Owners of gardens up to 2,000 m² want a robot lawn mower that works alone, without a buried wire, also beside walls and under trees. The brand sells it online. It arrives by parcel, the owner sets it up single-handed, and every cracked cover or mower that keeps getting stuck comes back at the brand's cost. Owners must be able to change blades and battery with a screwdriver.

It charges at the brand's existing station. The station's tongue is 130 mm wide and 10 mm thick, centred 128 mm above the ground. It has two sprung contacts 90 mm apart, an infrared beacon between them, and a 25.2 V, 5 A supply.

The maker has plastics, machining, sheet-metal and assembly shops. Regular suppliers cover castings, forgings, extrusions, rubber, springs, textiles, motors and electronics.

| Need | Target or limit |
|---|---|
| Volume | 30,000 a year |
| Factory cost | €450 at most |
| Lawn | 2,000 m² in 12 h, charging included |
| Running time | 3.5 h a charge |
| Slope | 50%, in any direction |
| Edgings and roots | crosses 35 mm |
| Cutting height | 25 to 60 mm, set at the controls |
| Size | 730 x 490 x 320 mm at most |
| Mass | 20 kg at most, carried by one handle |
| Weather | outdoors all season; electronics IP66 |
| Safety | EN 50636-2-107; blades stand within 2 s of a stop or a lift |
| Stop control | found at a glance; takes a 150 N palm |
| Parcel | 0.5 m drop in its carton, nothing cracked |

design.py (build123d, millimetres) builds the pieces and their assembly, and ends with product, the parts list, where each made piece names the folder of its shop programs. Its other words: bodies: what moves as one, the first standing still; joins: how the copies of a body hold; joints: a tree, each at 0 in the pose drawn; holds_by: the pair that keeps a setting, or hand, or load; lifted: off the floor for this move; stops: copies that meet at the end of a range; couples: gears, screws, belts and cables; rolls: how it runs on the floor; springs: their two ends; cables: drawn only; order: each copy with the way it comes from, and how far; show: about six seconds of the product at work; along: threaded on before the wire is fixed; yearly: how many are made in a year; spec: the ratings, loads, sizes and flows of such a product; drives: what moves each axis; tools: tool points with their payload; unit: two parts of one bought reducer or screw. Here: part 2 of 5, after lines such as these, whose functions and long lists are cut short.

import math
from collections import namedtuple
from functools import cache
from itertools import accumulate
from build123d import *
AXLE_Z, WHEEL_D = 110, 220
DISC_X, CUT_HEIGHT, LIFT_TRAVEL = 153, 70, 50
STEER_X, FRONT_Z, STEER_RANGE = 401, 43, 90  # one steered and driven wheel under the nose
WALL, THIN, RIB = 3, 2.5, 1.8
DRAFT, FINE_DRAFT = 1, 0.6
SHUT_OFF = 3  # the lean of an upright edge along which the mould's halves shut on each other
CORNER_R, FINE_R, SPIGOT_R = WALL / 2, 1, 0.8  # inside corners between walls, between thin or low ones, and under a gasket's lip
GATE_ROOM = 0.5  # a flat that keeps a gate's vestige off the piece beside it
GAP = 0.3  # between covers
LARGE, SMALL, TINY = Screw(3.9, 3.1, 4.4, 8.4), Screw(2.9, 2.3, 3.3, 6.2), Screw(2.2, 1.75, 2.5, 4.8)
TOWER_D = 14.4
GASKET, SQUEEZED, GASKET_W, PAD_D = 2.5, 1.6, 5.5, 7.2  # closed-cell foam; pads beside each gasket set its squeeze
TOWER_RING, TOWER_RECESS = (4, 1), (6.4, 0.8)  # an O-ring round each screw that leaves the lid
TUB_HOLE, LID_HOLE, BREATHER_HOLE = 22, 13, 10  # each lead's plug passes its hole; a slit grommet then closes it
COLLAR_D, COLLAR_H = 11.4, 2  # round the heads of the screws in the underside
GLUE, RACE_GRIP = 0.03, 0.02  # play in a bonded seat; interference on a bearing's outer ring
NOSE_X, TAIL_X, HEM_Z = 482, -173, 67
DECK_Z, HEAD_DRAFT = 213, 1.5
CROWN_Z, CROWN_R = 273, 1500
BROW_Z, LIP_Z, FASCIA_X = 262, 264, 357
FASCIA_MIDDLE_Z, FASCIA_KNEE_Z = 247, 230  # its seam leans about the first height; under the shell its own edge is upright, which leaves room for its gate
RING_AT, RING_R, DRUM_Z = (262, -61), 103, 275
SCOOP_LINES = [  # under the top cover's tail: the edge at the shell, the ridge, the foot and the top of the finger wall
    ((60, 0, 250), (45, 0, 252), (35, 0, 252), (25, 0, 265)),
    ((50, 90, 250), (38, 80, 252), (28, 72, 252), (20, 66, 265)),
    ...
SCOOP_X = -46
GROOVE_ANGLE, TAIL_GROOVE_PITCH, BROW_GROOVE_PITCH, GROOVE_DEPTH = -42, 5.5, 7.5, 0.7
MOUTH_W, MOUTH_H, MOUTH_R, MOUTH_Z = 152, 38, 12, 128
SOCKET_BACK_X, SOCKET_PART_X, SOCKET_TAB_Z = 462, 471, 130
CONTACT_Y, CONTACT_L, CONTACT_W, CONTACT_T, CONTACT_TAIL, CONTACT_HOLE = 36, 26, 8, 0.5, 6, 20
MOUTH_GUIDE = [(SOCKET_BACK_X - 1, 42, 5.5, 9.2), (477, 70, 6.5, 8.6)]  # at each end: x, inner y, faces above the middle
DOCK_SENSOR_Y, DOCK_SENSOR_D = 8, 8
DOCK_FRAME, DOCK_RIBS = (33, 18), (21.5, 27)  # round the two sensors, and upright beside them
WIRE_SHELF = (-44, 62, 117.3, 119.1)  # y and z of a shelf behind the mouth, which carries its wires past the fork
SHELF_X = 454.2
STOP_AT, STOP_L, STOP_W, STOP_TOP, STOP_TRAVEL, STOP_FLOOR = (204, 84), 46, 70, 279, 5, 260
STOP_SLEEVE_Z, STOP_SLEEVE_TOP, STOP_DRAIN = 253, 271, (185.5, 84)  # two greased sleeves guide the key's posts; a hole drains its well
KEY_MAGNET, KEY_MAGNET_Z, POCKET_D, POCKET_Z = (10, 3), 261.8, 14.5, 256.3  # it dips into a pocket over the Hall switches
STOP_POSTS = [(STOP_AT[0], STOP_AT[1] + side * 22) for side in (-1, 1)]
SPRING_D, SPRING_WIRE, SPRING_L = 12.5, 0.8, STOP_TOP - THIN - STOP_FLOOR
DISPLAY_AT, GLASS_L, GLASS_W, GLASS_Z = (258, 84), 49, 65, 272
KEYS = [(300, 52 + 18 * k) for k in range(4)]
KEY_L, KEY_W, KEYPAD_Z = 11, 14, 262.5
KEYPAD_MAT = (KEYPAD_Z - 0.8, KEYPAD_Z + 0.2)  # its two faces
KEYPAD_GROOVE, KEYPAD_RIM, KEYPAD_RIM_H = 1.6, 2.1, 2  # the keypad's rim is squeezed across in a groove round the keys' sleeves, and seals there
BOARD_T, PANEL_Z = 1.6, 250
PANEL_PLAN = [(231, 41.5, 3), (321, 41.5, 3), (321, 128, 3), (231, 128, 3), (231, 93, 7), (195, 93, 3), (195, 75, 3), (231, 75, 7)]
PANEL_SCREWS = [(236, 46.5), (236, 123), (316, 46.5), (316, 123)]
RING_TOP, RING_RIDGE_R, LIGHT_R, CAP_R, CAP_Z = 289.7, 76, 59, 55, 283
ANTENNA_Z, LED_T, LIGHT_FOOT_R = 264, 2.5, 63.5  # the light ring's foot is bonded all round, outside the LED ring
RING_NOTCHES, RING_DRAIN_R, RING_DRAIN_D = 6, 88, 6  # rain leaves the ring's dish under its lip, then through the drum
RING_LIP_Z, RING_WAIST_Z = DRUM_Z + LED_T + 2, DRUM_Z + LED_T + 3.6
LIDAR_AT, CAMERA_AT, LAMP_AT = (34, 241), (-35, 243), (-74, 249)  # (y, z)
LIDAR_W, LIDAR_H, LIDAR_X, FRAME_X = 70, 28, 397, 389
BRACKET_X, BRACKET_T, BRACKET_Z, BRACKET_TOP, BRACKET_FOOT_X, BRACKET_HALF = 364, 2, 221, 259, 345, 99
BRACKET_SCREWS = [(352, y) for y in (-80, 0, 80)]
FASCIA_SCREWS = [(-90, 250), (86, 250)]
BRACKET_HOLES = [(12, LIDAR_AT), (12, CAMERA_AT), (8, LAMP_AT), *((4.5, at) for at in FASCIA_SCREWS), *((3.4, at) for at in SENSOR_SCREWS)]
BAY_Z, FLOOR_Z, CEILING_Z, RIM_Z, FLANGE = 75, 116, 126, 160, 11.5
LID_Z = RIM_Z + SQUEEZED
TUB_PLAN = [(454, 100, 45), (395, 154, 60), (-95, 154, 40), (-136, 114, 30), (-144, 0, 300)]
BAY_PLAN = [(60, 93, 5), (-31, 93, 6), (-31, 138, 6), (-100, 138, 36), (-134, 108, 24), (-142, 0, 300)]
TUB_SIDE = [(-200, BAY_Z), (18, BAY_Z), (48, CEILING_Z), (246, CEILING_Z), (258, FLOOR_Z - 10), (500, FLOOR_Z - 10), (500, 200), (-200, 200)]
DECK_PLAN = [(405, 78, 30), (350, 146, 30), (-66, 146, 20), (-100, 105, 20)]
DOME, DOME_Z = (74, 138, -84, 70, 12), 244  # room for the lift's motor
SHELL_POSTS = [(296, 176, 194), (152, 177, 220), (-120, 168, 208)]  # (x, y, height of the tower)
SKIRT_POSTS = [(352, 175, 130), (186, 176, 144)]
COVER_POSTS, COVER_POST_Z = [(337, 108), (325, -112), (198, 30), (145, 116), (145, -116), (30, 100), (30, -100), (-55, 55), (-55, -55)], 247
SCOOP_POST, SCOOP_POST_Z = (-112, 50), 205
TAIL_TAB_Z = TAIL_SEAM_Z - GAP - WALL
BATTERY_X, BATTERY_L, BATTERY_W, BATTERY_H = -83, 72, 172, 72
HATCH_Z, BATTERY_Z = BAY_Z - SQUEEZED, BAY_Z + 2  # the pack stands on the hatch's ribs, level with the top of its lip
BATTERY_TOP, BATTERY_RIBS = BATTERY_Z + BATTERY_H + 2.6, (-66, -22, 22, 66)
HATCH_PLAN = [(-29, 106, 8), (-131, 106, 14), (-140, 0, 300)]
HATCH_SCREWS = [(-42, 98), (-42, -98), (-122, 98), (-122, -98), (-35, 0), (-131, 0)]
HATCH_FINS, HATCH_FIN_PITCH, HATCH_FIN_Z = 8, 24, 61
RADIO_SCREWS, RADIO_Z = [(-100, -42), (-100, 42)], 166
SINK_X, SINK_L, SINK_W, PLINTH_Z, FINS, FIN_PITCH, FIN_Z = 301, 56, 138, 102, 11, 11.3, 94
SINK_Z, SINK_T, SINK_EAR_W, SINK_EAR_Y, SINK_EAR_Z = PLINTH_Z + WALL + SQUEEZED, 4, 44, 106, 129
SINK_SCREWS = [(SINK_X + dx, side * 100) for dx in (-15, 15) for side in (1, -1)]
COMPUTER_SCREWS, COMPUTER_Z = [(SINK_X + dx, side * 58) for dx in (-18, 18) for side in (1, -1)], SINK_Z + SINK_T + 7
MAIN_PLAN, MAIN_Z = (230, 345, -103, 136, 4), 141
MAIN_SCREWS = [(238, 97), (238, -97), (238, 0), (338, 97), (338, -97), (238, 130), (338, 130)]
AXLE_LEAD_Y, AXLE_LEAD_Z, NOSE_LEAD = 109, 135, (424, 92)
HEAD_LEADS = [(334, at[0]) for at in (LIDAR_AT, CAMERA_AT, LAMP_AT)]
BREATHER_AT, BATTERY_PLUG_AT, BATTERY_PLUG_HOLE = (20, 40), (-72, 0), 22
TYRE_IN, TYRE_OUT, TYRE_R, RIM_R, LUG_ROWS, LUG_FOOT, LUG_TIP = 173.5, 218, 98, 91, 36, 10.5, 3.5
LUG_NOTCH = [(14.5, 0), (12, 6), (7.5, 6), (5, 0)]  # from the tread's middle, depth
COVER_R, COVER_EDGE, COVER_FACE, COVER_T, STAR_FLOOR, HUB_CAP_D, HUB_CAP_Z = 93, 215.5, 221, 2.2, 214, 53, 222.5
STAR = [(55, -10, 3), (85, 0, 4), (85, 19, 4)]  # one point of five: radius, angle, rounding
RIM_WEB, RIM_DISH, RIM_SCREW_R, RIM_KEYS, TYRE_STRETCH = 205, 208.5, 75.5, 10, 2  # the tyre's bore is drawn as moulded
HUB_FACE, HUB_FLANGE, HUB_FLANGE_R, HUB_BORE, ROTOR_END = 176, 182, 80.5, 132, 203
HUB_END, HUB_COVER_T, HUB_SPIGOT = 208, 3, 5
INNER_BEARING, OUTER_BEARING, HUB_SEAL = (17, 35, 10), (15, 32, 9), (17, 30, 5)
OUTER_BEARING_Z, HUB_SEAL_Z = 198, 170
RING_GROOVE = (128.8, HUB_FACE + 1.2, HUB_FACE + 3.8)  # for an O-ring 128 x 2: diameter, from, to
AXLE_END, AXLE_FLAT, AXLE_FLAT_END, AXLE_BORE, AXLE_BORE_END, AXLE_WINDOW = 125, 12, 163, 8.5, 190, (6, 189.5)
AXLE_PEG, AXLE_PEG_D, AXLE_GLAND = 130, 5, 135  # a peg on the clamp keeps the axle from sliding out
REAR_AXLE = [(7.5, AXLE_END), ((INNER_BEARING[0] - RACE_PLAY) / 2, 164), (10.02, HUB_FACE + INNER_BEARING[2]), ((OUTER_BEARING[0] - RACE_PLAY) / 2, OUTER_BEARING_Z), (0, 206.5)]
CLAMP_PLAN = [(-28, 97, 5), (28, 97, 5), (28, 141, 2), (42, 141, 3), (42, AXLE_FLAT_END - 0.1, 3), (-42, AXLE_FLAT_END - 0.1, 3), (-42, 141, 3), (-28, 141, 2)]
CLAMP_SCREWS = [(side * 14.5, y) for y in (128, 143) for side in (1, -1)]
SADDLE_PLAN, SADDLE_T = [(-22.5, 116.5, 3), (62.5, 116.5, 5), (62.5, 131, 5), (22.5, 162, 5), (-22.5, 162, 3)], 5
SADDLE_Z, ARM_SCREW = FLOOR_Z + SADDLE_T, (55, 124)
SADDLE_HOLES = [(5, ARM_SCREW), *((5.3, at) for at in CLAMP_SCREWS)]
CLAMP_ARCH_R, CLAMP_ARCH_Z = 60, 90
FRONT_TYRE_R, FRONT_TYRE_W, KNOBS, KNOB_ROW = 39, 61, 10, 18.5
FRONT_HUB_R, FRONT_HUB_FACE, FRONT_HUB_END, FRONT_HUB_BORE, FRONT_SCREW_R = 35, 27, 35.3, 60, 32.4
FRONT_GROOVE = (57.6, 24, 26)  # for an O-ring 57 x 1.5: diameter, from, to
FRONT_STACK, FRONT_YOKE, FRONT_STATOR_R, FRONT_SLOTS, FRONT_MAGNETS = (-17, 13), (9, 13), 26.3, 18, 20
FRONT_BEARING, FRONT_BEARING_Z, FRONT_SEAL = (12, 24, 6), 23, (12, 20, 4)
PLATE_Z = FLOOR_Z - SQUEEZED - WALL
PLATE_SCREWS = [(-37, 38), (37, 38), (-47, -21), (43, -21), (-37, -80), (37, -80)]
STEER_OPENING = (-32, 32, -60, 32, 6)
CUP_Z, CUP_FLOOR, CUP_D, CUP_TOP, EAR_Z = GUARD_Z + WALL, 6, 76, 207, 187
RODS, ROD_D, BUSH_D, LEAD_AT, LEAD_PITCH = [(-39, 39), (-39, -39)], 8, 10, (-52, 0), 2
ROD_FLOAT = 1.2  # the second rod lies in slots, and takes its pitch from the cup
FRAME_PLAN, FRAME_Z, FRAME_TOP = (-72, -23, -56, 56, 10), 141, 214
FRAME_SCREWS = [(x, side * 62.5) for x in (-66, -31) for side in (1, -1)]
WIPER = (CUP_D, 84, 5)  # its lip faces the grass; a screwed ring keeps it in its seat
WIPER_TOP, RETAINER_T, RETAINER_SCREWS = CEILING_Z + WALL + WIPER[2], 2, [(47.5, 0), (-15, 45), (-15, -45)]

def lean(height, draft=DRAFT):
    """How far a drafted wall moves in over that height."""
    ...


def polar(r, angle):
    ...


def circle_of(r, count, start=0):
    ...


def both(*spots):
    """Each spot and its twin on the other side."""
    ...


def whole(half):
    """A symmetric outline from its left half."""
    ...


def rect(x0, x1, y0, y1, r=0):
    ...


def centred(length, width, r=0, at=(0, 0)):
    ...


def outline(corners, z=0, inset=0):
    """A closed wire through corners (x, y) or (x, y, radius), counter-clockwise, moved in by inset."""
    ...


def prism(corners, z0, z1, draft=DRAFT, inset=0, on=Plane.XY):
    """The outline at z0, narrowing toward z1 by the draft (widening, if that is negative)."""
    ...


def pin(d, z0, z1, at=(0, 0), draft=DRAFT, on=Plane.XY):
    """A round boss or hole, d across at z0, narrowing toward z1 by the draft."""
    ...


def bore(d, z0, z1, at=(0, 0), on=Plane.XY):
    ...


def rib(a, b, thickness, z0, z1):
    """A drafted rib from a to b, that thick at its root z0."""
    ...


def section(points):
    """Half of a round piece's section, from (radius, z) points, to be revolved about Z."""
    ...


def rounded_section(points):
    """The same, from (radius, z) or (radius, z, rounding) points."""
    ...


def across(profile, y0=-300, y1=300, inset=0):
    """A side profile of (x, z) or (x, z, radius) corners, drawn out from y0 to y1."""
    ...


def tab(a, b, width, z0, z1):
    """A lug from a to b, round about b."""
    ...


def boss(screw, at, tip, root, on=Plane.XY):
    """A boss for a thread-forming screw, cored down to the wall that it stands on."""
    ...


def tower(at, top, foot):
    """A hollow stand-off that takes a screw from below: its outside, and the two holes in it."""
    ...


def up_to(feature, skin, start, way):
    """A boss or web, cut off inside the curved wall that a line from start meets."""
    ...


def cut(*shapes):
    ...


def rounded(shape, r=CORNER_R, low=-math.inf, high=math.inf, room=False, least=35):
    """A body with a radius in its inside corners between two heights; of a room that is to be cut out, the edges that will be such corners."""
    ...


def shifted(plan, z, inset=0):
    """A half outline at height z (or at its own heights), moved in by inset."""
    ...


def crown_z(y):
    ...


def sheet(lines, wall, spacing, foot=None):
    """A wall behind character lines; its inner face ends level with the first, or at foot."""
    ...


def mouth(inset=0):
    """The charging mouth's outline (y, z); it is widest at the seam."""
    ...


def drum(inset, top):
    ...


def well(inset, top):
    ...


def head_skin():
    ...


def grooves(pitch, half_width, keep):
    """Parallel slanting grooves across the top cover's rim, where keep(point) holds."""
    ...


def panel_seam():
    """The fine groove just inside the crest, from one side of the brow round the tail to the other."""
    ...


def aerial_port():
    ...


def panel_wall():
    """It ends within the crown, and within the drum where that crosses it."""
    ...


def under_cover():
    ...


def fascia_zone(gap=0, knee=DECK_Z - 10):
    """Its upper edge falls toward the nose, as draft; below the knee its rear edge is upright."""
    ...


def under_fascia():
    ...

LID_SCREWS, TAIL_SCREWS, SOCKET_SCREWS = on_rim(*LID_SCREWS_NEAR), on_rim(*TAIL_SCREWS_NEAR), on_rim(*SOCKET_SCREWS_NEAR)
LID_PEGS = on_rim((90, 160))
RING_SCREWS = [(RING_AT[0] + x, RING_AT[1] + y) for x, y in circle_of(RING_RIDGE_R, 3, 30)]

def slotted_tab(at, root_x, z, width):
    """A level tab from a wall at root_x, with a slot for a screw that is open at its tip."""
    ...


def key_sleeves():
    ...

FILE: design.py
def make_top_cover():
    stop, glass = centred(STOP_L + 1, STOP_W + 1, 9.5, STOP_AT), centred(GLASS_L, GLASS_W, 4, DISPLAY_AT)
    keys = key_sleeves()
    fence = prism(keys, KEYPAD_Z, CROWN_Z, -DRAFT, -KEYPAD_GROOVE - RIB).cut(prism(keys, KEYPAD_Z, CROWN_Z, DRAFT, -KEYPAD_GROOVE))
    with BuildPart() as cover:
        add(rounded(head_skin(), least=45))
        cut(*grooves(TAIL_GROOVE_PITCH, 1.3, lambda p: p.X < 62), *grooves(BROW_GROOVE_PITCH, 1.5, lambda p: p.X > 352 and -122 < p.Y < 88))
        cut(panel_seam())
        # the drum, with a well for the satellite antenna
        cut(drum(WALL / 2, 300))
        hollow = drum(0, DRUM_Z).cut(drum(WALL, DRUM_Z - WALL)).fuse(pin(96, DRUM_Z - WALL, ANTENNA_Z - WALL, RING_AT)).cut(pin(90, DRUM_Z, ANTENNA_Z, RING_AT))
        add(rounded(hollow).cut(well(4.2, LIP_Z) - pin(100, DECK_Z, DRUM_Z, RING_AT)))
        cut(prism(aerial_port(), ANTENNA_Z - WALL, ANTENNA_Z, -DRAFT, -0.3), *(bore(SMALL.clear, DRUM_Z - WALL, DRUM_Z, at) for at in RING_SCREWS))
        cut(*(bore(RING_DRAIN_D, DRUM_Z - WALL, DRUM_Z, (RING_AT[0] + x, RING_AT[1] + y)) for x, y in circle_of(RING_DRAIN_R, 3, 90)))
        # the lower edge, which rises to a lip over the handle, and the opening for the fascia
        cut(under_cover(), fascia_zone())
        # the wall round the panel board, the stop key's well, the display's plinth and the sleeves for the keys
        add(panel_wall())
        add(up_to(prism(stop, STOP_FLOOR - THIN, CROWN_Z, -DRAFT, -THIN), head_skin(), (*STOP_AT, STOP_FLOOR), (0, 0, 1)))
        add([pin(10, STOP_SLEEVE_Z, STOP_FLOOR - THIN, at, -DRAFT) for at in STOP_POSTS])
        cut(prism(stop, STOP_FLOOR, STOP_TOP, -DRAFT), bore(5, STOP_FLOOR - THIN, STOP_FLOOR, STOP_DRAIN))
        add([pin(10.2, STOP_FLOOR, STOP_SLEEVE_TOP, at) for at in STOP_POSTS])
        cut(*(pin(SMALL.boss + 0.45, STOP_SLEEVE_Z, STOP_SLEEVE_TOP, at, -FINE_DRAFT) for at in STOP_POSTS))
        add([pin(POCKET_D + 4, STOP_FLOOR - THIN, POCKET_Z - 2, STOP_AT), pin(POCKET_D + 4, STOP_FLOOR, STOP_FLOOR + 2, STOP_AT)])  # its rim keeps rain out of the pocket
        cut(pin(POCKET_D, POCKET_Z, STOP_FLOOR + 2, STOP_AT, -DRAFT))
        add(up_to(prism(glass, GLASS_Z + 1.5, 260, -DRAFT, -2), head_skin(), (*DISPLAY_AT, 290), (0, 0, -1)))
        cut(prism(glass, GLASS_Z, 280, -DRAFT, -0.2), prism(glass, GLASS_Z - THIN, 260, -DRAFT, 0.8), prism(glass, GLASS_Z - THIN, GLASS_Z, 0, 6))
        add([up_to(wall, head_skin(), (KEYS[1][0], KEYS[1][1] + 9, STOP_FLOOR), (0, 0, 1)) for wall in (prism(keys, KEYPAD_Z, CROWN_Z, -DRAFT), fence)])
        cut(*(prism(centred(KEY_L, KEY_W, 3, at), KEYPAD_Z, 280, -DRAFT, -GAP) for at in KEYS))
        add([up_to(boss(LARGE, at, COVER_POST_Z, 283), cover.part, (*at, COVER_POST_Z), (0, 0, 1)) for at in COVER_POSTS])
        add([up_to(boss(SMALL, at, PANEL_Z + BOARD_T, 278), head_skin(), (*at, PANEL_Z), (0, 0, 1)) for at in PANEL_SCREWS])
    return cover.part


def scoop_end(foot):
    """The side profile of the seam between the scoop and the top cover's wall."""
    return [(SCOOP_X, LIP_Z), (SCOOP_X + lean(LIP_Z - foot, SHUT_OFF), foot)]


def make_handle_scoop():
    lines = [list(line) for line in zip(*SCOOP_LINES)]
    skin = sheet(lines, THIN, lines[0], [(x, y, z - THIN) for x, y, z in shifted(lines[0], None, 0.6)])
    with BuildPart() as scoop:
        add(skin)
        cut(across([*scoop_end(150), (200, 150), (200, LIP_Z)]), across(rect(-200, 200, LIP_Z - GAP, 300)))
        add(rounded(scoop.part, FINE_R), mode=Mode.REPLACE)
        add([up_to(boss(LARGE, at, SCOOP_POST_Z, 230), skin, (*at, SCOOP_POST_Z), (0, 0, 1)) for at in both(SCOOP_POST)])
    return scoop.part


def make_fascia():
    lidar, lamp = centred(LIDAR_W + 1, LIDAR_H + 1, 3.5, LIDAR_AT), centred(11, 8, 1.5, LAMP_AT)
    funnel = lambda inset, x: Solid.make_loft([Plane.YZ * outline(centred(29, 16, 2, CAMERA_AT), x, inset), Plane.YZ * outline(centred(66, 31, 2, (CAMERA_AT[0], CAMERA_AT[1] - 2)), 404, inset)], ruled=True)
    with BuildPart() as fascia:
        add(head_skin() & fascia_zone(GAP, FASCIA_KNEE_Z))
        cut(under_fascia())
        wall = fascia.part
        for (y, z), frame in ((LIDAR_AT, prism(lidar, FRAME_X, 404, -DRAFT, -2, Plane.YZ)), (LAMP_AT, prism(lamp, FRAME_X, 404, -DRAFT, -2, Plane.YZ)), (CAMERA_AT, funnel(-2, FRAME_X))):
            add(up_to(frame, wall, (FRAME_X, y, z), (1, 0, 0)))
        cut(prism(lidar, FRAME_X, 410, -DRAFT, on=Plane.YZ), prism(lamp, FRAME_X, 410, -FINE_DRAFT, on=Plane.YZ), funnel(0, FRAME_X + THIN))
        cut(bore(13, FRAME_X, FRAME_X + THIN, CAMERA_AT, Plane.YZ))
        add([up_to(boss(LARGE, at, BRACKET_X, 400, Plane.YZ), wall, (BRACKET_X, *at), (1, 0, 0)) for at in FASCIA_SCREWS])
    return fascia.part


def make_charging_mouth():
    def funnel(*rows):
        return Solid.make_loft([Plane.YZ * outline(mouth(inset), x) for x, inset in rows], ruled=True)

    def guide(side, level):
        """A fin that leads the dock's tongue in from the corner."""
        ends = [rect(*sorted((side * y, side * 80)), *sorted((MOUTH_Z + level * z, MOUTH_Z + level * top))) for _, y, z, top in MOUTH_GUIDE]
        return Solid.make_loft([Plane.YZ * outline(end, x) for end, (x, *_) in zip(ends, MOUTH_GUIDE)], ruled=True)

    back = SOCKET_BACK_X - THIN
    with BuildPart() as socket:
        add(funnel((back, 8), (SOCKET_PART_X, 0), (NOSE_X + 2, 0.3)) & bore(1640, 90, 170, (NOSE_X - 0.5 - 820, 0)))
        add([slotted_tab(at, SOCKET_PART_X, SOCKET_TAB_Z, 14) for at in SOCKET_SCREWS])
        add([prism(rect(*sorted((side * 66, side * 79)), SOCKET_TAB_Z + 0.1, SOCKET_TAB_Z + WALL - 0.1), SOCKET_PART_X, back + 1, FINE_DRAFT, on=Plane.YZ) for side in (1, -1)])
        cut(funnel((SOCKET_BACK_X, 10.5), (SOCKET_PART_X + 1, 3.6), (NOSE_X + 3, 2.4)).cut(*(guide(side, level) for side in (1, -1) for level in (1, -1))))
        frame = centred(*DOCK_FRAME, 2, (0, MOUTH_Z))
        add(prism(frame, SOCKET_BACK_X, SOCKET_BACK_X + 4.5, on=Plane.YZ).cut(prism(frame, SOCKET_BACK_X, SOCKET_BACK_X + 4.5, -DRAFT, 1.5, Plane.YZ)))
        add([prism(centred(1.8, MOUTH_H - 18, 0, (side * y, MOUTH_Z)), SOCKET_BACK_X, SOCKET_BACK_X + 3.5, on=Plane.YZ) for y in DOCK_RIBS for side in (1, -1)])
        add(prism(rect(*WIRE_SHELF), back, SHELF_X, on=Plane.YZ))
        for side in (1, -1):
            screw, sensor = (side * (CONTACT_Y + CONTACT_HOLE), MOUTH_Z), (side * DOCK_SENSOR_Y, MOUTH_Z)
            add([pin(TINY.boss, back - 4.5, back, screw, -DRAFT, Plane.YZ), pin(DOCK_SENSOR_D + 3.4, SOCKET_BACK_X, SOCKET_BACK_X + 4, sensor, on=Plane.YZ)])
            cut(pin(TINY.pilot, SOCKET_BACK_X, back - 4.5, screw, FINE_DRAFT, Plane.YZ), pin(DOCK_SENSOR_D + 0.05, SOCKET_BACK_X + 4, back, sensor, -FINE_DRAFT, Plane.YZ))
            cut(prism(centred(2.4, CONTACT_W + 0.6, 0, (side * (CONTACT_Y + 0.9), MOUTH_Z)), back, SOCKET_BACK_X, 0, on=Plane.YZ))
    return socket.part


def make_contact():
    """A plated strip: its pad lies on z = 0, its tail points down through the socket's wall."""
    t, r = CONTACT_T, 2 * CONTACT_T
    with BuildPart() as contact:
        add(across([(0, -CONTACT_TAIL), (t, -CONTACT_TAIL), (t, 0, r), (CONTACT_L, 0), (CONTACT_L, t), (0, t, r + t)], -CONTACT_W / 2, CONTACT_W / 2))
        cut(bore(TINY.clear, 0, t, (CONTACT_HOLE, 0)))
    return contact.part


# ---------------------------------------------------------------- ring, keys and sensor bracket
def make_ring():
    lip = RING_LIP_Z
    with BuildPart() as ring:
        revolve(rounded_section([(RING_R, DRUM_Z), (RING_R - 0.2, 281.5), (RING_RIDGE_R + 1, RING_TOP), (RING_RIDGE_R - 0.5, RING_TOP), (LIGHT_R + 0.6, CAP_Z + 0.3), (LIGHT_R + 0.5, RING_WAIST_Z), (LIGHT_R + 0.6, lip),
                                 (LIGHT_R + 2.9, lip), (LIGHT_R + 3, CAP_Z - 1.5, FINE_R), (RING_RIDGE_R, RING_TOP - THIN, CORNER_R), (RING_R - 2.7, 279.7, CORNER_R), (RING_R - THIN, DRUM_Z)]), Axis.Z)
        add([boss(SMALL, at, DRUM_Z, RING_TOP - 2) for at in circle_of(RING_RIDGE_R, 3, 30)])
        cut(*(prism(centred(8, 10, 0, (LIGHT_R + 2, 0)), lip, lip + 1.3, 3).rotate(Axis.Z, 360 * k / RING_NOTCHES) for k in range(RING_NOTCHES)))
    return ring.part


def make_light_ring():
    z = DRUM_Z + LED_T
    with BuildPart() as light:
        revolve(section([(CAP_R - 3, z), (LIGHT_R + 2.3, z), (LIGHT_R + 2.4, DRUM_Z), (LIGHT_FOOT_R, DRUM_Z), (LIGHT_FOOT_R - 0.1, z + 2), (LIGHT_R, z + 2),
                         (LIGHT_R - 0.1, CAP_Z), (CAP_R + 0.1, CAP_Z), (CAP_R, CAP_Z - THIN), (CAP_R - 3, CAP_Z - THIN)]), Axis.Z)
    return light.part


def make_antenna_cap():
    pad = centred(33, 69, 10)
    with BuildPart() as cap:
        add([pin(2 * CAP_R - 0.3, CAP_Z - THIN, CAP_Z), prism(pad, CAP_Z, CAP_Z + 4.5, 20)])
        cut(prism(pad, CAP_Z - THIN, CAP_Z + 2, 20, 1.7), prism(rect(CAP_R - GATE_ROOM, LIGHT_R, -20, 20), CAP_Z - THIN, CAP_Z, -DRAFT))
        add(rounded(cap.part, FINE_R), mode=Mode.REPLACE)
    return cap.part


def make_stop_key():
    plan, foot, roof = centred(STOP_L, STOP_W, 9, STOP_AT), STOP_FLOOR + STOP_TRAVEL, STOP_TOP - THIN
    with BuildPart() as key:
        add(prism(plan, foot, STOP_TOP))
        chamfer(key.edges().group_by(Axis.Z)[-1], 2)
        cut(rounded(prism(plan, foot, roof, inset=2), low=foot + 1, room=True))
        add(pin(KEY_MAGNET[0] + 3, KEY_MAGNET_Z, roof, STOP_AT, -DRAFT))
        add(rounded(key.part), mode=Mode.REPLACE)
        add([boss(SMALL, at, STOP_SLEEVE_Z, roof) for at in STOP_POSTS])
        cut(bore(KEY_MAGNET[0] + 0.1, KEY_MAGNET_Z, KEY_MAGNET_Z + KEY_MAGNET[1], STOP_AT), rounded(pin(8.6, KEY_MAGNET_Z + KEY_MAGNET[1], roof, STOP_AT), low=roof - 1, room=True))
    return key.part


def make_stop_spring():
    with BuildPart() as spring:
        Cylinder(SPRING_D / 2, SPRING_L, align=(Align.CENTER, Align.CENTER, Align.MIN))
        Hole(SPRING_D / 2 - SPRING_WIRE)
    return spring.part


def make_keypad():
    """A mat with a sealing rim; its skirt stands on the board, which keeps the rim in its groove."""
    plan, board, (under, over) = key_sleeves(), PANEL_Z + BOARD_T, KEYPAD_MAT
    squeeze, tip = (KEYPAD_RIM - KEYPAD_GROOVE) / 2, KEYPAD_Z + KEYPAD_RIM_H
    with BuildPart() as keypad:
        add(prism(plan, under, tip, inset=squeeze - KEYPAD_RIM))
        cut(prism(plan, over, tip, -DRAFT, squeeze))
        chamfer(keypad.edges().group_by(Axis.Z)[-1], 0.5)
        add(prism(plan, under, board, inset=-0.2).cut(prism(plan, board, under, inset=1.5)))
        for at in KEYS:
            add([prism(centred(KEY_L, KEY_W, 3, at), KEYPAD_Z, crown_z(at[1]) + 2), pin(4, board + 5.2, KEYPAD_Z, at, -3)])
    return keypad.part


def make_sensor_bracket():
    t, x, z = BRACKET_T, BRACKET_X, BRACKET_Z
    with BuildPart() as bracket:
        add(across([(BRACKET_FOOT_X, z), (x, z, 2 * t), (x, BRACKET_TOP), (x - t, BRACKET_TOP), (x - t, z + t, t), (BRACKET_FOOT_X, z + t)], -BRACKET_HALF, BRACKET_HALF))
        cut(*(bore(3.4, z, z + t, at) for at in BRACKET_SCREWS), *(bore(d, x - t, x, at, Plane.YZ) for d, at in BRACKET_HOLES))
    return bracket.part


def board(plan, screws):
    with BuildPart() as bare:
        extrude(Face(outline(plan)), BOARD_T, dir=(0, 0, 1))
        cut(*(bore(3.2, 0, BOARD_T, at) for at in screws))
    return bare.part


def make_panel_board():
    return board(PANEL_PLAN, PANEL_SCREWS)


def make_main_board():
    return board(rect(*MAIN_PLAN), MAIN_SCREWS)


# ---------------------------------------------------------------- chassis
def about(x, spots):
    """Spots that are given from an upright axis at x."""
    return [(x + dx, y, *rest) for dx, y, *rest in spots]


def battery_bay():
    return centred(BATTERY_L + 4, BATTERY_W + 4, 5, (BATTERY_X, 0))


def sink_window():
    return centred(SINK_L, SINK_W, 12, (SINK_X, 0))


def saddle_seats(inset=0):
    """The floor steps up over each saddle."""
    x, y, r = SADDLE_PLAN[0]
    return [prism(rect(x - 0.5, 70, *sorted((side * (y - 0.5), side * 180)), r), FLOOR_Z - 0.1, SADDLE_Z + inset, inset=-inset) for side in (1, -1)]


def rod_slot():
    return centred(ROD_D + 0.08, ROD_D + ROD_FLOAT, ROD_D / 2 - 0.1, RODS[1])


def collar(at, face):
    return pin(COLLAR_D, face, face - COLLAR_H, at, 3).cut(pin(COLLAR_D - 3, face, face - COLLAR_H, at, -3))


def tub_bodies(inset):
    """Pan, bay and plinth: the tub's outside, or with an inset of one wall the room in it."""
    floor, side = FLOOR_Z + inset, across(TUB_SIDE, inset=inset)
    pan = prism(whole(TUB_PLAN), RIM_Z, floor, inset=inset)
    dent = prism(rect(3, 90, -42, 42, 26), BAY_Z - 1, floor - 4, 22, -1.08 * inset)
    bay = prism(whole(BAY_PLAN), floor + inset, BAY_Z - 5, inset=inset - lean(inset)).cut(dent)
    return pan & side, bay & side, prism(centred(86, 178, 20, (SINK_X, 0)), floor, PLINTH_Z + inset, 20, 0.7 * inset)


def tub_outside():
    pan, bay, plinth = tub_bodies(0)
    pan = rounded(pan.fuse(plinth, prism(whole(TUB_PLAN), RIM_Z, RIM_Z - WALL, inset=-FLANGE)).clean())
    return rounded(pan.fuse(bay).clean(), FINE_R, high=FLOOR_Z + 0.1).cut(*saddle_seats())


def tub_room():
    pan, *lower = tub_bodies(WALL)
    pan = rounded(pan.cut(*saddle_seats(WALL)), high=RIM_Z - 1, room=True)
    return pan.fuse(*(rounded(body, high=FLOOR_Z + WALL - 1, room=True) for body in lower)).clean()

def make_tub():
    floor, ceiling, flange = FLOOR_Z + WALL, CEILING_Z + WALL, RIM_Z - WALL
    rim = outline(whole(TUB_PLAN), 0, -FLANGE / 2)
    with BuildPart() as tub:
        add(tub_outside())
        # ears, with towers for the shell and bosses for the skirt and the socket
        for posts, width in ((SHELL_POSTS, TOWER_D + 4), (SKIRT_POSTS, 13)):
            add([tab(tuple(rim.closest_points(Vertex(x, y, 0))[0])[:2], (x, y), width, RIM_Z, flange) for x, y, _ in both(*posts)])
        for x, y, z in both(*SHELL_POSTS):
            post, hollow, hole = tower((x, y), z, flange)
            add(post)
            cut(hollow, hole)
        add([boss(LARGE, (x, y), z, flange) for x, y, z in both(*SKIRT_POSTS)] + [boss(LARGE, at, SOCKET_TAB_Z + WALL, flange) for at in SOCKET_SCREWS])
        add([pin(PAD_D, RIM_Z, LID_Z, at) for at in LID_SCREWS] + [pin(4, RIM_Z, LID_Z + WALL, at, 3) for at in LID_PEGS])
        cut(tub_room(), *(bore(LARGE.clear, flange, LID_Z, at) for at in LID_SCREWS))
        # the battery's bay, open below, and the bosses for its hatch
        add(prism(battery_bay(), BAY_Z, BATTERY_TOP + WALL, inset=-WALL))
        add(rounded(tub.part, high=BAY_Z + WALL + 0.1), mode=Mode.REPLACE)
        cut(rounded(prism(battery_bay(), BAY_Z, BATTERY_TOP), low=BAY_Z + 1, room=True), bore(BATTERY_PLUG_HOLE, BATTERY_TOP, BATTERY_TOP + WALL, BATTERY_PLUG_AT))
        add([boss(SMALL, at, RADIO_Z, BATTERY_TOP + WALL) for at in RADIO_SCREWS])
        for spots, z in ((HATCH_SCREWS, BAY_Z), (about(STEER_X, PLATE_SCREWS), FLOOR_Z)):
            add([pin(LARGE.boss, z + 14.5, z + WALL, at, -FINE_DRAFT) for at in spots])
            cut(*(pin(LARGE.pilot, z, z + 12.5, at, FINE_DRAFT) for at in spots))
        # the rear axles: ribbed bosses for brass inserts, one for each torque arm, and a hood over each motor's lead
        add([pin(11.4, SADDLE_Z + 13.5, SADDLE_Z + WALL, at, -FINE_DRAFT) for at in both(*CLAMP_SCREWS)] + [pin(TUB_HOLE + 11, floor, AXLE_LEAD_Z, at, 3) for at in both((0, AXLE_LEAD_Y))])
        add([rib(at, (at[0], math.copysign(152, at[1])), RIB, SADDLE_Z + WALL, SADDLE_Z + 12) for at in both(*CLAMP_SCREWS[:2])])
        add([rib(at, (-at[0], at[1]), RIB, SADDLE_Z + WALL, SADDLE_Z + 11) for at in both(CLAMP_SCREWS[2])])
        add([rib((x, side * 98), (x, side * 148), RIB, floor, floor + 10) for x in (-30, 30) for side in (1, -1)])
        add([pin(LARGE.boss, tip, root, at, -FINE_DRAFT) for at in both(ARM_SCREW) for tip, root in ((SADDLE_Z, CEILING_Z), (SADDLE_Z + 14.5, ceiling))])
        cut(*saddle_seats(), *(pin(TUB_HOLE + 6, FLOOR_Z, AXLE_LEAD_Z - WALL, at, 3) for at in both((0, AXLE_LEAD_Y))))
        cut(*(bore(6, SADDLE_Z, SADDLE_Z + 11, at) for at in both(*CLAMP_SCREWS)), *(pin(LARGE.pilot, SADDLE_Z, SADDLE_Z + 12.5, at, FINE_DRAFT) for at in both(ARM_SCREW)))
        cut(*(bore(TUB_HOLE, AXLE_LEAD_Z - WALL, AXLE_LEAD_Z, at) for at in both((0, AXLE_LEAD_Y))), bore(TUB_HOLE, FLOOR_Z, floor, NOSE_LEAD))
        # the lift: seat of the cup's wiper, bosses for its ring, sockets for the rods, bosses for the frame
        add([pin(WIPER[1] + 6, ceiling, WIPER_TOP, (DISC_X, 0)), *(pin(ROD_D + 6, ceiling, EAR_Z - LIFT_TRAVEL, at) for at in about(DISC_X, RODS))])
        add([pin(SMALL.boss, tip, root, at, -FINE_DRAFT) for at in about(DISC_X, RETAINER_SCREWS) for tip, root in ((WIPER_TOP, ceiling), (CEILING_Z - 2, CEILING_Z))])
        cut(bore(WIPER[1], ceiling, WIPER_TOP, (DISC_X, 0)), pin(WIPER[1] + 1, WIPER_TOP, WIPER_TOP - 1, (DISC_X, 0), 45), bore(CUP_D + 1, CEILING_Z, ceiling, (DISC_X, 0)))
        cut(*(pin(SMALL.pilot, WIPER_TOP, CEILING_Z - 0.2, at, FINE_DRAFT) for at in about(DISC_X, RETAINER_SCREWS)))
        cut(bore(ROD_D - 0.08, ceiling, EAR_Z, about(DISC_X, RODS)[0]), prism(about(DISC_X, rod_slot()), ceiling, EAR_Z - LIFT_TRAVEL, -FINE_DRAFT))
        add([boss(LARGE, at, FRAME_Z, ceiling) for at in about(DISC_X, FRAME_SCREWS)])
        # windows for the heat sink and the steering; bosses for the sink and the main board
        cut(prism(sink_window(), PLINTH_Z, PLINTH_Z + WALL, -DRAFT), prism(about(STEER_X, rect(*STEER_OPENING)), FLOOR_Z, floor, -DRAFT))
        add([boss(LARGE, at, SINK_EAR_Z, floor) for at in SINK_SCREWS] + [boss(SMALL, (x, y), MAIN_Z, ceiling if x < TUB_SIDE[3][0] else floor) for x, y in MAIN_SCREWS])
        add([rib((64, y), (230, y), RIB, ceiling, ceiling + 8) for y in (-132, -78, 78, 132)] + [rib((66, -78), (66, 78), RIB, ceiling, ceiling + 7.5)])
    return tub.part


NECKS = [(PANEL_PLAN, COVER_POST_Z - SQUEEZED), (aerial_port(), ANTENNA_Z - WALL - SQUEEZED)]  # outline of the opening, and the seat of its gasket


def lid_bodies(inset):
    """Walls, roof, dome and necks: the lid's outside, or with an inset of one wall the room under it."""
    walls = prism(whole(TUB_PLAN), LID_Z, DECK_Z + 5, inset=inset)
    roof = prism(whole(DECK_PLAN), DECK_Z - inset, LID_Z - 5, -45, 0.41 * inset)
    necks = [prism(plan, z - inset, DECK_Z - inset, -DRAFT, inset - GASKET_W) for plan, z in NECKS]
    return walls, roof, prism(rect(*DOME), DECK_Z - inset, DOME_Z - inset, 3, inset), *necks


def lid_outside():
    walls, roof, *raised = lid_bodies(0)
    flange, ground = prism(whole(TUB_PLAN), LID_Z, LID_Z + WALL, inset=-FLANGE), prism(centred(1200, 600), LID_Z - 6, LID_Z + WALL)
    body = rounded(walls.fuse(flange).clean()) & rounded(roof.fuse(ground).clean())
    return rounded(body.fuse(*raised).clean(), low=DECK_Z - 1)


def lid_room():
    walls, roof, *raised = lid_bodies(WALL)
    return rounded((walls & roof).fuse(*raised).clean(), low=LID_Z + 0.01, room=True)


TOWER_TOPS = [(at, COVER_POST_Z) for at in COVER_POSTS] + [(at, SCOOP_POST_Z) for at in both(SCOOP_POST)]


def footed_tower(at):
    """One that carries the top cover, with a radius where it leaves the deck."""
    post, *holes = tower(at, COVER_POST_Z, LID_Z + 25)
    return rounded(post.fuse(bore(TOWER_D + 6, DECK_Z - 1, DECK_Z, at)).clean(), low=DECK_Z - 0.1), *holes


def make_lid():
    flange = LID_Z + WALL
    towers = [footed_tower(at) for at in COVER_POSTS] + [tower(at, SCOOP_POST_Z, LID_Z + 20) for at in both(SCOOP_POST)]
    with BuildPart() as lid:
        add(lid_outside())
        add([post for post, _, _ in towers] + [rib((x, -95), (x, 95), RIB, DECK_Z, DECK_Z + 6) for x in (-20, 55, 170, 236, 290)])
        add([prism(plan, z, z + SQUEEZED + GAP, 2, 0.2) for plan, z in NECKS])  # a lip keeps each gasket
        cut(lid_room(), *(hollow for _, hollow, _ in towers))
        cut(*(hole for _, _, hole in towers), *(prism(plan, z - WALL, z + WALL, -2, 1.9) for plan, z in NECKS))
        cut(*(bore(TOWER_RECESS[0], z - TOWER_RECESS[1], z, at) for at, z in TOWER_TOPS))
        add([pin(LARGE.boss, LID_Z + 14, flange, at, -FINE_DRAFT) for at in LID_SCREWS] + [pin(LARGE.boss, TAIL_TAB_Z - 1, flange, at, -FINE_DRAFT) for at in TAIL_SCREWS])
        cut(*(pin(LARGE.pilot, LID_Z, LID_Z + 12.2, at, FINE_DRAFT) for at in LID_SCREWS), *(pin(LARGE.pilot, TAIL_TAB_Z - 1, LID_Z, at, FINE_DRAFT) for at in TAIL_SCREWS))
        add([boss(SMALL, at, BRACKET_Z, DECK_Z) for at in BRACKET_SCREWS])
        cut(*(bore(LID_HOLE, DECK_Z - WALL, DECK_Z, at) for at in HEAD_LEADS), bore(BREATHER_HOLE, DECK_Z - WALL, DECK_Z, BREATHER_AT), *(bore(4.3, LID_Z, flange, at) for at in LID_PEGS))
    return lid.part


def gasket(plan, z, inset=0):
    """A flat ring outside an opening, drawn at its free thickness about the gap that starts at z."""
    with BuildPart() as ring:
        face = Face(outline(plan, z - (GASKET - SQUEEZED) / 2, inset - GASKET_W), [outline(plan, z - (GASKET - SQUEEZED) / 2, inset)])
        extrude(face, GASKET, dir=(0, 0, 1))
    return ring.part


def make_lid_gasket():
    return gasket(whole(TUB_PLAN), RIM_Z, WALL)


def make_hatch_gasket():
    return gasket(battery_bay(), HATCH_Z)


def make_sink_gasket():
    return gasket(sink_window(), PLINTH_Z + WALL)


def make_steering_gasket():
    return gasket(rect(*STEER_OPENING), PLATE_Z + WALL)


def make_panel_gasket():
    return gasket(*NECKS[0])


def make_aerial_gasket():
    return gasket(*NECKS[1])


def spigot(opening, z0, z1):
    """A lip that enters an opening and keeps the gasket round it."""
    return prism(opening, z0, z1, 2, 0.2).cut(prism(opening, z0, z1, -2, 1.8))


def make_hatch():
    face = HATCH_Z - WALL
    with BuildPart() as hatch:
        add([prism(whole(HATCH_PLAN), HATCH_Z, face), *(pin(PAD_D, HATCH_Z, BAY_Z, at) for at in HATCH_SCREWS)])
        add(spigot(battery_bay(), HATCH_Z, BATTERY_Z))
        add([rib((BATTERY_X - BATTERY_L / 2 - 1, y), (BATTERY_X + BATTERY_L / 2 + 1, y), RIB, HATCH_Z, BATTERY_Z) for y in BATTERY_RIBS] + [collar(at, face) for at in HATCH_SCREWS])
        cut(prism(rect(-116, -50, -89, 89, 3), face, face + 0.4), *(bore(LARGE.clear, face, BAY_Z, at) for at in HATCH_SCREWS))
        for k in range(HATCH_FINS):
            y = HATCH_FIN_PITCH * (k - (HATCH_FINS - 1) / 2)
            back = -137.5 + abs(y) / 11
            add(rib((back, y), (back + 13, y), 2, face, HATCH_FIN_Z))
    return hatch.part


def make_heat_sink():
    top, plate = SINK_Z + SINK_T, centred(SINK_L + 11.6, SINK_W + 14, 16, (SINK_X, 0))
    with BuildPart() as sink:
        add([prism(plate, SINK_Z, top, 2), prism(sink_window(), SINK_Z, SINK_Z - 2.2, 2, 0.2)])
        for k in range(FINS):
            y = FIN_PITCH * (k - (FINS - 1) / 2)
            add(prism(centred(SINK_L - 4, 3, 0, (SINK_X, y)), SINK_Z, FIN_Z, 2))
        for side in (1, -1):
            ear = [(side * y, z) for y, z in ((72, SINK_Z), (SINK_W / 2 + 7, SINK_Z), (76.8, SINK_EAR_Z), (SINK_EAR_Y, SINK_EAR_Z), (SINK_EAR_Y - 0.1, SINK_EAR_Z + WALL), (73, SINK_EAR_Z + WALL))]
            add(Solid.extrude(Plane.YZ * Face(outline(ear, SINK_X - 30)), (60, 0, 0)) & sink_ear_draft())
        add([pin(SMALL.boss + 1, COMPUTER_Z, top, at, -2).cut(pin(SMALL.pilot + 0.1, COMPUTER_Z, top + 1, at, 1.5)) for at in COMPUTER_SCREWS])
        cut(*(pin(LARGE.clear, SINK_EAR_Z, SINK_EAR_Z + WALL, at, -2) for at in SINK_SCREWS))
    return sink.part


def sink_ear_draft():
    return prism(centred(SINK_EAR_W, 260, 0, (SINK_X, 0)), SINK_Z, SINK_EAR_Z + 10, SHUT_OFF)


def make_axle_clamp():
    """For the left side; the right one is the same piece, turned half round."""
    bed, top = AXLE_Z - AXLE_FLAT / 2, FLOOR_Z - GAP
    plan, trough = CLAMP_PLAN, rect(-17, 17, 99, 120, 9)
    with BuildPart() as clamp:
        add([prism(plan, bed, top, 1.5), prism(plan, bed, bed - WALL, 1.5), prism(trough, bed - WALL, bed - 10, 25)])
        cut(prism(plan, bed, top, -2, THIN + 0.5), prism(trough, bed, bed - 7.5, 25, 1.5))
        add([prism(rect(side * 9.2 - 1.6, side * 9.2 + 1.6, AXLE_END - 1, AXLE_FLAT_END - 1), bed, top, 2) for side in (1, -1)])
        add([pin(11, bed, top, at, 2) for at in CLAMP_SCREWS])
        cut(prism(rect(-7.6, 7.6, AXLE_END, 170), bed, top, -2), *(pin(5.5, bed - WALL, top, at, -1.5) for at in CLAMP_SCREWS))
        add(pin(AXLE_PEG_D - 0.2, bed, bed + 1.6, (0, AXLE_PEG), 2))
        add([prism(ribs, bed - WALL, bed - 8, 2) for ribs in (rect(-1.5, 1.5, 122, 151), rect(-26, 26, 134, 137), rect(-40, 40, 150, 153), rect(-40, 40, 159, 162))])
        barrel = bore(2 * CLAMP_ARCH_R, -200, 0, (0, CLAMP_ARCH_Z + CLAMP_ARCH_R), Plane.XZ)
        add([prism(rect(-half, half, y, y + WALL), bed - WALL, CLAMP_ARCH_Z - 1, 2) & barrel for half, y in ((26, 134), (40, 150), (40, 159))])
    return clamp.part


def make_axle_saddle():
    """For the left side; the right one is the same piece, turned over."""
    with BuildPart() as saddle:
        extrude(Face(outline(SADDLE_PLAN)), SADDLE_T, dir=(0, 0, 1))
        cut(*(bore(d, 0, SADDLE_T, at) for d, at in SADDLE_HOLES))
    return saddle.part


# ---------------------------------------------------------------- rear wheel and its hub motor
def stepped(steps, lead_in=0.5):
    """A shaft's outline (radius, z) from its steps (radius, from), with a chamfer on each outer corner."""
    points = []
    for (before, _), (r, z) in zip([(0, 0), *steps], steps):
        points += [(before, z), (r - lead_in, z), (r, z + lead_in)] if r > before else [(before, z - lead_in), (before - lead_in, z), (r, z)]
    return points


def flats(across_flats, z0, z1):
    return [prism(rect(-20, 20, *sorted((side * across_flats / 2, side * 20))), z0, z1, 0) for side in (1, -1)]


def tread_plane(angle):
    """A plane whose normal points outward at that angle, x along the wheel's axis."""
    return Plane((0, 0, 0), x_dir=(0, 0, 1), z_dir=(*polar(1, angle), 0))


WHEEL_COVER_SCREWS = circle_of(RIM_SCREW_R + 1, 5, -29)


def make_rear_tyre():
    tip, middle = WHEEL_D / 2, (TYRE_IN + TYRE_OUT) / 2
    side_view = [(-5.5, TYRE_R - 2), (22.25, TYRE_R - 2), (22.25, TYRE_R), (21.8, tip), *((w, tip - depth) for w, depth in LUG_NOTCH), (-4, tip)]
    with BuildPart() as tyre:
        revolve(section([(COVER_R + 0.2, TYRE_IN), (TYRE_R, TYRE_IN), (TYRE_R, TYRE_OUT), (COVER_R + 0.2, TYRE_OUT), (COVER_R + 0.2, COVER_EDGE), (RIM_R - TYRE_STRETCH - 0.4, COVER_EDGE),
                         (RIM_R - TYRE_STRETCH, TYRE_IN + 2), (COVER_R + 0.2, TYRE_IN + 2)]), Axis.Z)
        tooth = Solid.extrude(Face(outline([(TYRE_R - 1.5, -LUG_FOOT / 2), (tip, -LUG_TIP / 2), (tip, LUG_TIP / 2), (TYRE_R - 1.5, LUG_FOOT / 2)], TYRE_IN)), (0, 0, TYRE_OUT - TYRE_IN))
        lugs = [tooth & across([(r, middle + side * w) for w, r in side_view], -10, 10) for side in (1, -1)]
        add([Rot(0, 0, 360 * k / LUG_ROWS) * lugs[k % 2] for k in range(LUG_ROWS)])
        cut(*(rib(polar(RIM_R - 5, angle), polar(RIM_R + 1.5, angle), 3, TYRE_IN + 2, COVER_EDGE) for angle in range(0, 360, 360 // RIM_KEYS)))
    return tyre.part


def make_rim():
    web = RIM_WEB + WALL
    with BuildPart() as rim:
        revolve(rounded_section([(RIM_R - 3, TYRE_IN), (COVER_R, TYRE_IN), (COVER_R, TYRE_IN + 2), (RIM_R, TYRE_IN + 2, FINE_R), (RIM_R - 0.45, COVER_EDGE), (RIM_R - 3.2, COVER_EDGE),
                                 (RIM_R - 3.4, web, CORNER_R), (72.8, web, FINE_R), (69.3, RIM_DISH + WALL), (19.7, RIM_DISH + WALL), (19.8, RIM_DISH), (67.8, RIM_DISH, CORNER_R),
                                 (71, RIM_WEB), (RIM_R - 3.4, RIM_WEB, CORNER_R)]), Axis.Z)
        add([rib(polar(RIM_R - 2, angle), polar(RIM_R + 1.4, angle), 2.9, TYRE_IN + 2, COVER_EDGE) for angle in range(0, 360, 360 // RIM_KEYS)])
        for angle in range(0, 360, 72):
            add([boss(LARGE, polar(RIM_SCREW_R, angle), HUB_FLANGE, RIM_WEB), rib(polar(RIM_SCREW_R + 3, angle), polar(RIM_R - 2, angle), 2.2, RIM_WEB, HUB_FLANGE + 2)])
        cut(*(bore(SMALL.clear, RIM_WEB, web, at) for at in WHEEL_COVER_SCREWS))
    return rim.part


def make_wheel_cover():
    def dome(drop):
        r, edge = COVER_R - drop, TYRE_OUT - drop
        return Solid.revolve(section([(0, COVER_EDGE - 8), (r, COVER_EDGE - 8), (r, COVER_EDGE), (r - 0.1, edge - 0.5 + drop / 2.2), (r - 1.5, edge + drop / 3), (72, COVER_FACE - 1 - drop), (50, COVER_FACE - drop), (0, COVER_FACE - drop)]), 360, Axis.Z)

    star = [(*polar(r, angle + 72 * k), rounding) for k in range(5) for r, angle, rounding in STAR]
    recess = lambda drop: prism(star, STAR_FLOOR - drop, COVER_FACE + 0.5, -30, 3.6 - 0.58 * drop)
    with BuildPart() as cover:
        add(dome(0).cut(prism(centred(300, 300), 200, COVER_EDGE, 0)))
        add(recess(COVER_T) & dome(COVER_T / 2))
        cut(dome(COVER_T).cut(recess(COVER_T)), recess(0))
        add(pin(HUB_CAP_D + 3, STAR_FLOOR, HUB_CAP_Z, draft=10))
        chamfer(cover.edges().group_by(Axis.Z)[-1], 1.2)
        cut(pin(HUB_CAP_D - 1, STAR_FLOOR - COVER_T, HUB_CAP_Z - COVER_T, draft=10))
        add(rounded(cover.part, FINE_R), mode=Mode.REPLACE)
        cut(prism(rect(COVER_R - GATE_ROOM, TYRE_R, -20, 20), COVER_EDGE, TYRE_OUT + 1, -DRAFT))
        add([boss(SMALL, at, RIM_WEB + WALL, COVER_FACE - 2.5) for at in WHEEL_COVER_SCREWS])
    return cover.part


def hub_shell_casting():
    """With half a millimetre of stock on the face and in both seats."""
    r, seat, z, end = HUB_BORE / 2, OUTER_BEARING[1] / 2, OUTER_BEARING_Z, HUB_END
    with BuildPart() as casting:
        revolve(section([(0, end + 3), (19.3, end + 3), (19.5, end), (r + 1, end), (r + 3.3, end - 2.3), (r + 3.9, HUB_FLANGE), (HUB_FLANGE_R - 0.2, HUB_FLANGE), (HUB_FLANGE_R, HUB_FACE - 0.5), (r - 0.3, HUB_FACE - 0.5),
                         (r - 1, ROTOR_END - 0.4), (r - 2.5, ROTOR_END - 0.4), (r - 2.7, end - 3), (seat + 3.9, end - 3), (seat + 3.5, z - 0.5), (seat - 0.3, z - 0.5), (seat - 0.7, z + 8.6), (12, z + 8.6), (11.9, end), (0, end)]), Axis.Z)
        cut(*(pin(LARGE.clear, HUB_FLANGE, HUB_FACE - 0.5, at, -2) for at in circle_of(RIM_SCREW_R, 5)))
    return casting.part


def chamfered_bore(d, mouth, floor, lead_in=0.5):
    """(radius, z) down a bore, from its chamfered mouth to its floor."""
    return [(d / 2 + lead_in, mouth), (d / 2, mouth + math.copysign(lead_in, floor - mouth)), (d / 2, floor)]


HUB_SHELL_TURNED = [(HUB_FLANGE_R + 1, HUB_FACE), *chamfered_bore(HUB_BORE, HUB_FACE, ROTOR_END), (HUB_BORE / 2 - 3, ROTOR_END)]
HUB_SHELL_SEAT = [*chamfered_bore(OUTER_BEARING[1] - RACE_GRIP, OUTER_BEARING_Z - 0.5, OUTER_BEARING_Z + OUTER_BEARING[2], 0.6), (11.5, OUTER_BEARING_Z + OUTER_BEARING[2])]
HUB_COVER_SCREWS = circle_of(RIM_SCREW_R, 5, 36)


def turned_away(path, to):
    """What a tool takes off between its path and the plane z = to."""
    return Solid.revolve(section([*path, (path[-1][0], to), (path[0][0], to)]), 360, Axis.Z)


def make_hub_shell():
    with BuildPart() as shell:
        add(hub_shell_casting())
        cut(turned_away(HUB_SHELL_TURNED, HUB_FACE - 2), turned_away(HUB_SHELL_SEAT, HUB_FACE), *(bore(3, HUB_FACE, HUB_FLANGE, at) for at in HUB_COVER_SCREWS))
    return shell.part


def hub_cover_casting():
    r, seat, seal, z = HUB_BORE / 2, INNER_BEARING[1] / 2, HUB_SEAL[1] / 2, HUB_FACE
    top, back, nose = z + INNER_BEARING[2], z - HUB_COVER_T, HUB_SEAL_Z - 1.5
    with BuildPart() as casting:
        revolve(section([(9.5, nose), (19, nose), (21, back), (HUB_FLANGE_R - 0.2, back), (HUB_FLANGE_R, z + 0.5), (r + 0.5, z + 0.5), (r + 0.3, z + HUB_SPIGOT), (r - 4.3, z + HUB_SPIGOT), (r - 4.6, z), (seat + 4, z), (seat + 3.5, top),
                         (seat - 0.3, top), (seat - 0.7, z + 0.4), (seal - 0.3, z + 0.4), (seal - 0.6, HUB_SEAL_Z + 0.4), (9.6, HUB_SEAL_Z + 0.4)]), Axis.Z)
        cut(*(pin(3.3, z + 0.5, back, at, -2) for at in HUB_COVER_SCREWS), *(pin(6.72, back, back + 2, at, 45) for at in HUB_COVER_SCREWS))  # ISO 10642 M3
        cut(*(tab(tuple(2 * v for v in at), at, 9, back, z + 0.5) for at in circle_of(RIM_SCREW_R, 5)))  # room for the heads of the rim's screws
    return casting.part


HUB_COVER_TURNED = [(HUB_BORE / 2 - 0.55, HUB_FACE + HUB_SPIGOT), (HUB_BORE / 2 - 0.05, HUB_FACE + HUB_SPIGOT - 0.5), (HUB_BORE / 2 - 0.05, HUB_FACE), (HUB_FLANGE_R + 1, HUB_FACE)]
HUB_COVER_SEATS = [*chamfered_bore(INNER_BEARING[1] - RACE_GRIP, HUB_FACE + INNER_BEARING[2], HUB_FACE, 0.6), *chamfered_bore(HUB_SEAL[1], HUB_FACE, HUB_SEAL_Z), (9, HUB_SEAL_Z)]


def ring_of(inside, outside, z0, z1):
    return bore(outside, z0, z1).cut(bore(inside, z0, z1))


def make_hub_cover():
    with BuildPart() as cover:
        add(hub_cover_casting())
        cut(turned_away(HUB_COVER_TURNED, HUB_END), turned_away(HUB_COVER_SEATS, HUB_END), ring_of(RING_GROOVE[0], HUB_BORE + 1, *RING_GROOVE[1:]))
    return cover.part


def hollow_axle(steps, bore_d, bore_from, bore_to, window):
    """A turned axle, drilled from one end for the motor's lead, which leaves through a window at its side."""
    cone = math.copysign(bore_d / 2 / math.tan(math.radians(70)), bore_to - bore_from)
    with BuildPart() as axle:
        revolve(section(stepped(steps)), Axis.Z)
        revolve(section([(0, bore_from), *chamfered_bore(bore_d, bore_from, bore_to), (0, bore_to + cone)]), Axis.Z, mode=Mode.SUBTRACT)
        cut(Location((0, 0, window[1]), (-90, 0, 0)) * Solid.revolve(section([(0, 15), (window[0] / 2, 15), (window[0] / 2, 0), (0, -0.3 * window[0])]), 360, Axis.Z))
    return axle.part


def make_rear_axle():
    with BuildPart() as axle:
        add(hollow_axle(REAR_AXLE, AXLE_BORE, AXLE_END, AXLE_BORE_END, AXLE_WINDOW))
        cut(*flats(AXLE_FLAT, AXLE_END, AXLE_FLAT_END), bore(AXLE_PEG_D, 0, AXLE_FLAT, (0, AXLE_PEG), Plane.XZ))
    return axle.part


# ---------------------------------------------------------------- front wheel, fork and steering
def make_front_tyre():
    half = FRONT_TYRE_W / 2
    knob = lambda length, width, z: [(z + dz, dy) for dz, dy in ((0, -length / 2), (width / 2, -length / 3), (width / 2, length / 3), (0, length / 2), (-width / 2, length / 3), (-width / 2, -length / 3))]
    with BuildPart() as tyre:
        revolve(section([(FRONT_HUB_R - 0.55, -half), (FRONT_TYRE_R - 1, -half), (FRONT_TYRE_R, 1 - half), (FRONT_TYRE_R, half - 1), (FRONT_TYRE_R - 1, half), (FRONT_HUB_R + 0.4, half), (FRONT_HUB_R + 0.3, FRONT_HUB_FACE - 0.5),
                         (FRONT_HUB_R + 0.05, FRONT_HUB_FACE - 1)]), Axis.Z)
        for k in range(KNOBS):
            outer, middle = tread_plane(360 * k / KNOBS), tread_plane(360 * (k + 0.5) / KNOBS)
            add([prism(knob(17, 14, z), FRONT_TYRE_R - 1.2, FRONT_Z - 0.3, 18, on=outer) for z in (-KNOB_ROW, KNOB_ROW)] + [prism(knob(18, 15, 0), FRONT_TYRE_R - 1.2, FRONT_Z, 18, on=middle)])
            cut(prism(centred(1.6, 22), FRONT_TYRE_R + 1.5, FRONT_Z + 1, -15, on=middle))
    return tyre.part


def front_seats():
    """The hub's upper end, with the cored boss for a bearing and a seal, from inside to outside."""
    seat, seal, z, end = FRONT_BEARING[1] / 2, FRONT_SEAL[1] / 2, FRONT_BEARING_Z, FRONT_HUB_END
    return [(25.8, end - WALL), (seat + 3.5, end - WALL), (seat + 3.2, z), (seat - 0.3, z), (seat - 0.6, z + 5.6), (seal - 0.3, z + 5.6), (seal - 0.6, z + 10), (7.2, z + 10), (7.1, end), (29.3, end), (29.9, 31)]


FRONT_SEATS = [*chamfered_bore(FRONT_BEARING[1] - RACE_GRIP / 2, FRONT_BEARING_Z, FRONT_BEARING_Z + 6, 0.6), *chamfered_bore(FRONT_SEAL[1], FRONT_BEARING_Z + 6, FRONT_BEARING_Z + 10.4), (6.8, FRONT_BEARING_Z + 10.4)]
FRONT_HUB_SEATS = [(r, -z) for r, z in FRONT_SEATS]
FRONT_HUB_TURNED = [(FRONT_HUB_R + 1, FRONT_HUB_FACE), *chamfered_bore(FRONT_HUB_BORE, FRONT_HUB_FACE, FRONT_STACK[0]), (FRONT_HUB_BORE / 2 - 2, FRONT_STACK[0])]
FRONT_COVER_TURNED = [(FRONT_HUB_BORE / 2 - 0.53, FRONT_BEARING_Z), (FRONT_HUB_BORE / 2 - 0.03, FRONT_BEARING_Z + 0.5), (FRONT_HUB_BORE / 2 - 0.03, FRONT_HUB_FACE), (FRONT_HUB_R + 1, FRONT_HUB_FACE)]
FRONT_SCREWS, FRONT_THREAD = circle_of(FRONT_SCREW_R, 6), 7


def front_hub_casting():
    r, face = FRONT_HUB_BORE / 2, FRONT_HUB_FACE + 0.5
    with BuildPart() as casting:
        revolve(section([*((a, -z) for a, z in front_seats()), (FRONT_HUB_R - 1.6, -31), (FRONT_HUB_R - 0.6, -30), (FRONT_HUB_R, face), (r - 0.25, face), (r - 1.1, FRONT_STACK[0] + 0.4), (r - 1.6, FRONT_STACK[0] + 0.4), (r - 2, -FRONT_HUB_FACE)]), Axis.Z)
    return casting.part


def tapped(d, pitch, mouth, depth, at):
    """A blind tapped hole going down from its mouth (up, if depth is negative): the thread, and the drill's hole and point beyond."""
    core, way = (d - pitch) / 2, math.copysign(1, depth)
    deep = mouth - depth - way * 2 * pitch
    return Pos(*at) * Solid.revolve(section([(0, mouth), (d / 2, mouth), (d / 2, mouth - depth), (core, mouth - depth), (core, deep), (0, deep - way * 0.6 * core)]), 360, Axis.Z)


def make_front_hub():
    with BuildPart() as hub:
        add(front_hub_casting())
        cut(turned_away(FRONT_HUB_TURNED, 40), turned_away(FRONT_HUB_SEATS, 0), *(tapped(2.5, 0.45, FRONT_HUB_FACE, FRONT_THREAD, at) for at in FRONT_SCREWS))
    return hub.part


def front_cover_casting():
    r, face = FRONT_HUB_BORE / 2, FRONT_HUB_FACE
    with BuildPart() as casting:
        revolve(section([*front_seats(), (FRONT_HUB_R - 0.2, 31), (FRONT_HUB_R, face - 0.5), (r + 0.5, face - 0.5), (r + 0.3, FRONT_BEARING_Z), (r - 3.8, FRONT_BEARING_Z)]), Axis.Z)
        cut(*(pin(2.8, 31, face - 0.5, at, -2) for at in FRONT_SCREWS))
    return casting.part


def make_front_cover():
    with BuildPart() as cover:
        add(front_cover_casting())
        cut(turned_away(FRONT_COVER_TURNED, 15), turned_away(FRONT_SEATS, 15), ring_of(FRONT_GROOVE[0], FRONT_HUB_BORE + 1, *FRONT_GROOVE[1:]))
    return cover.part
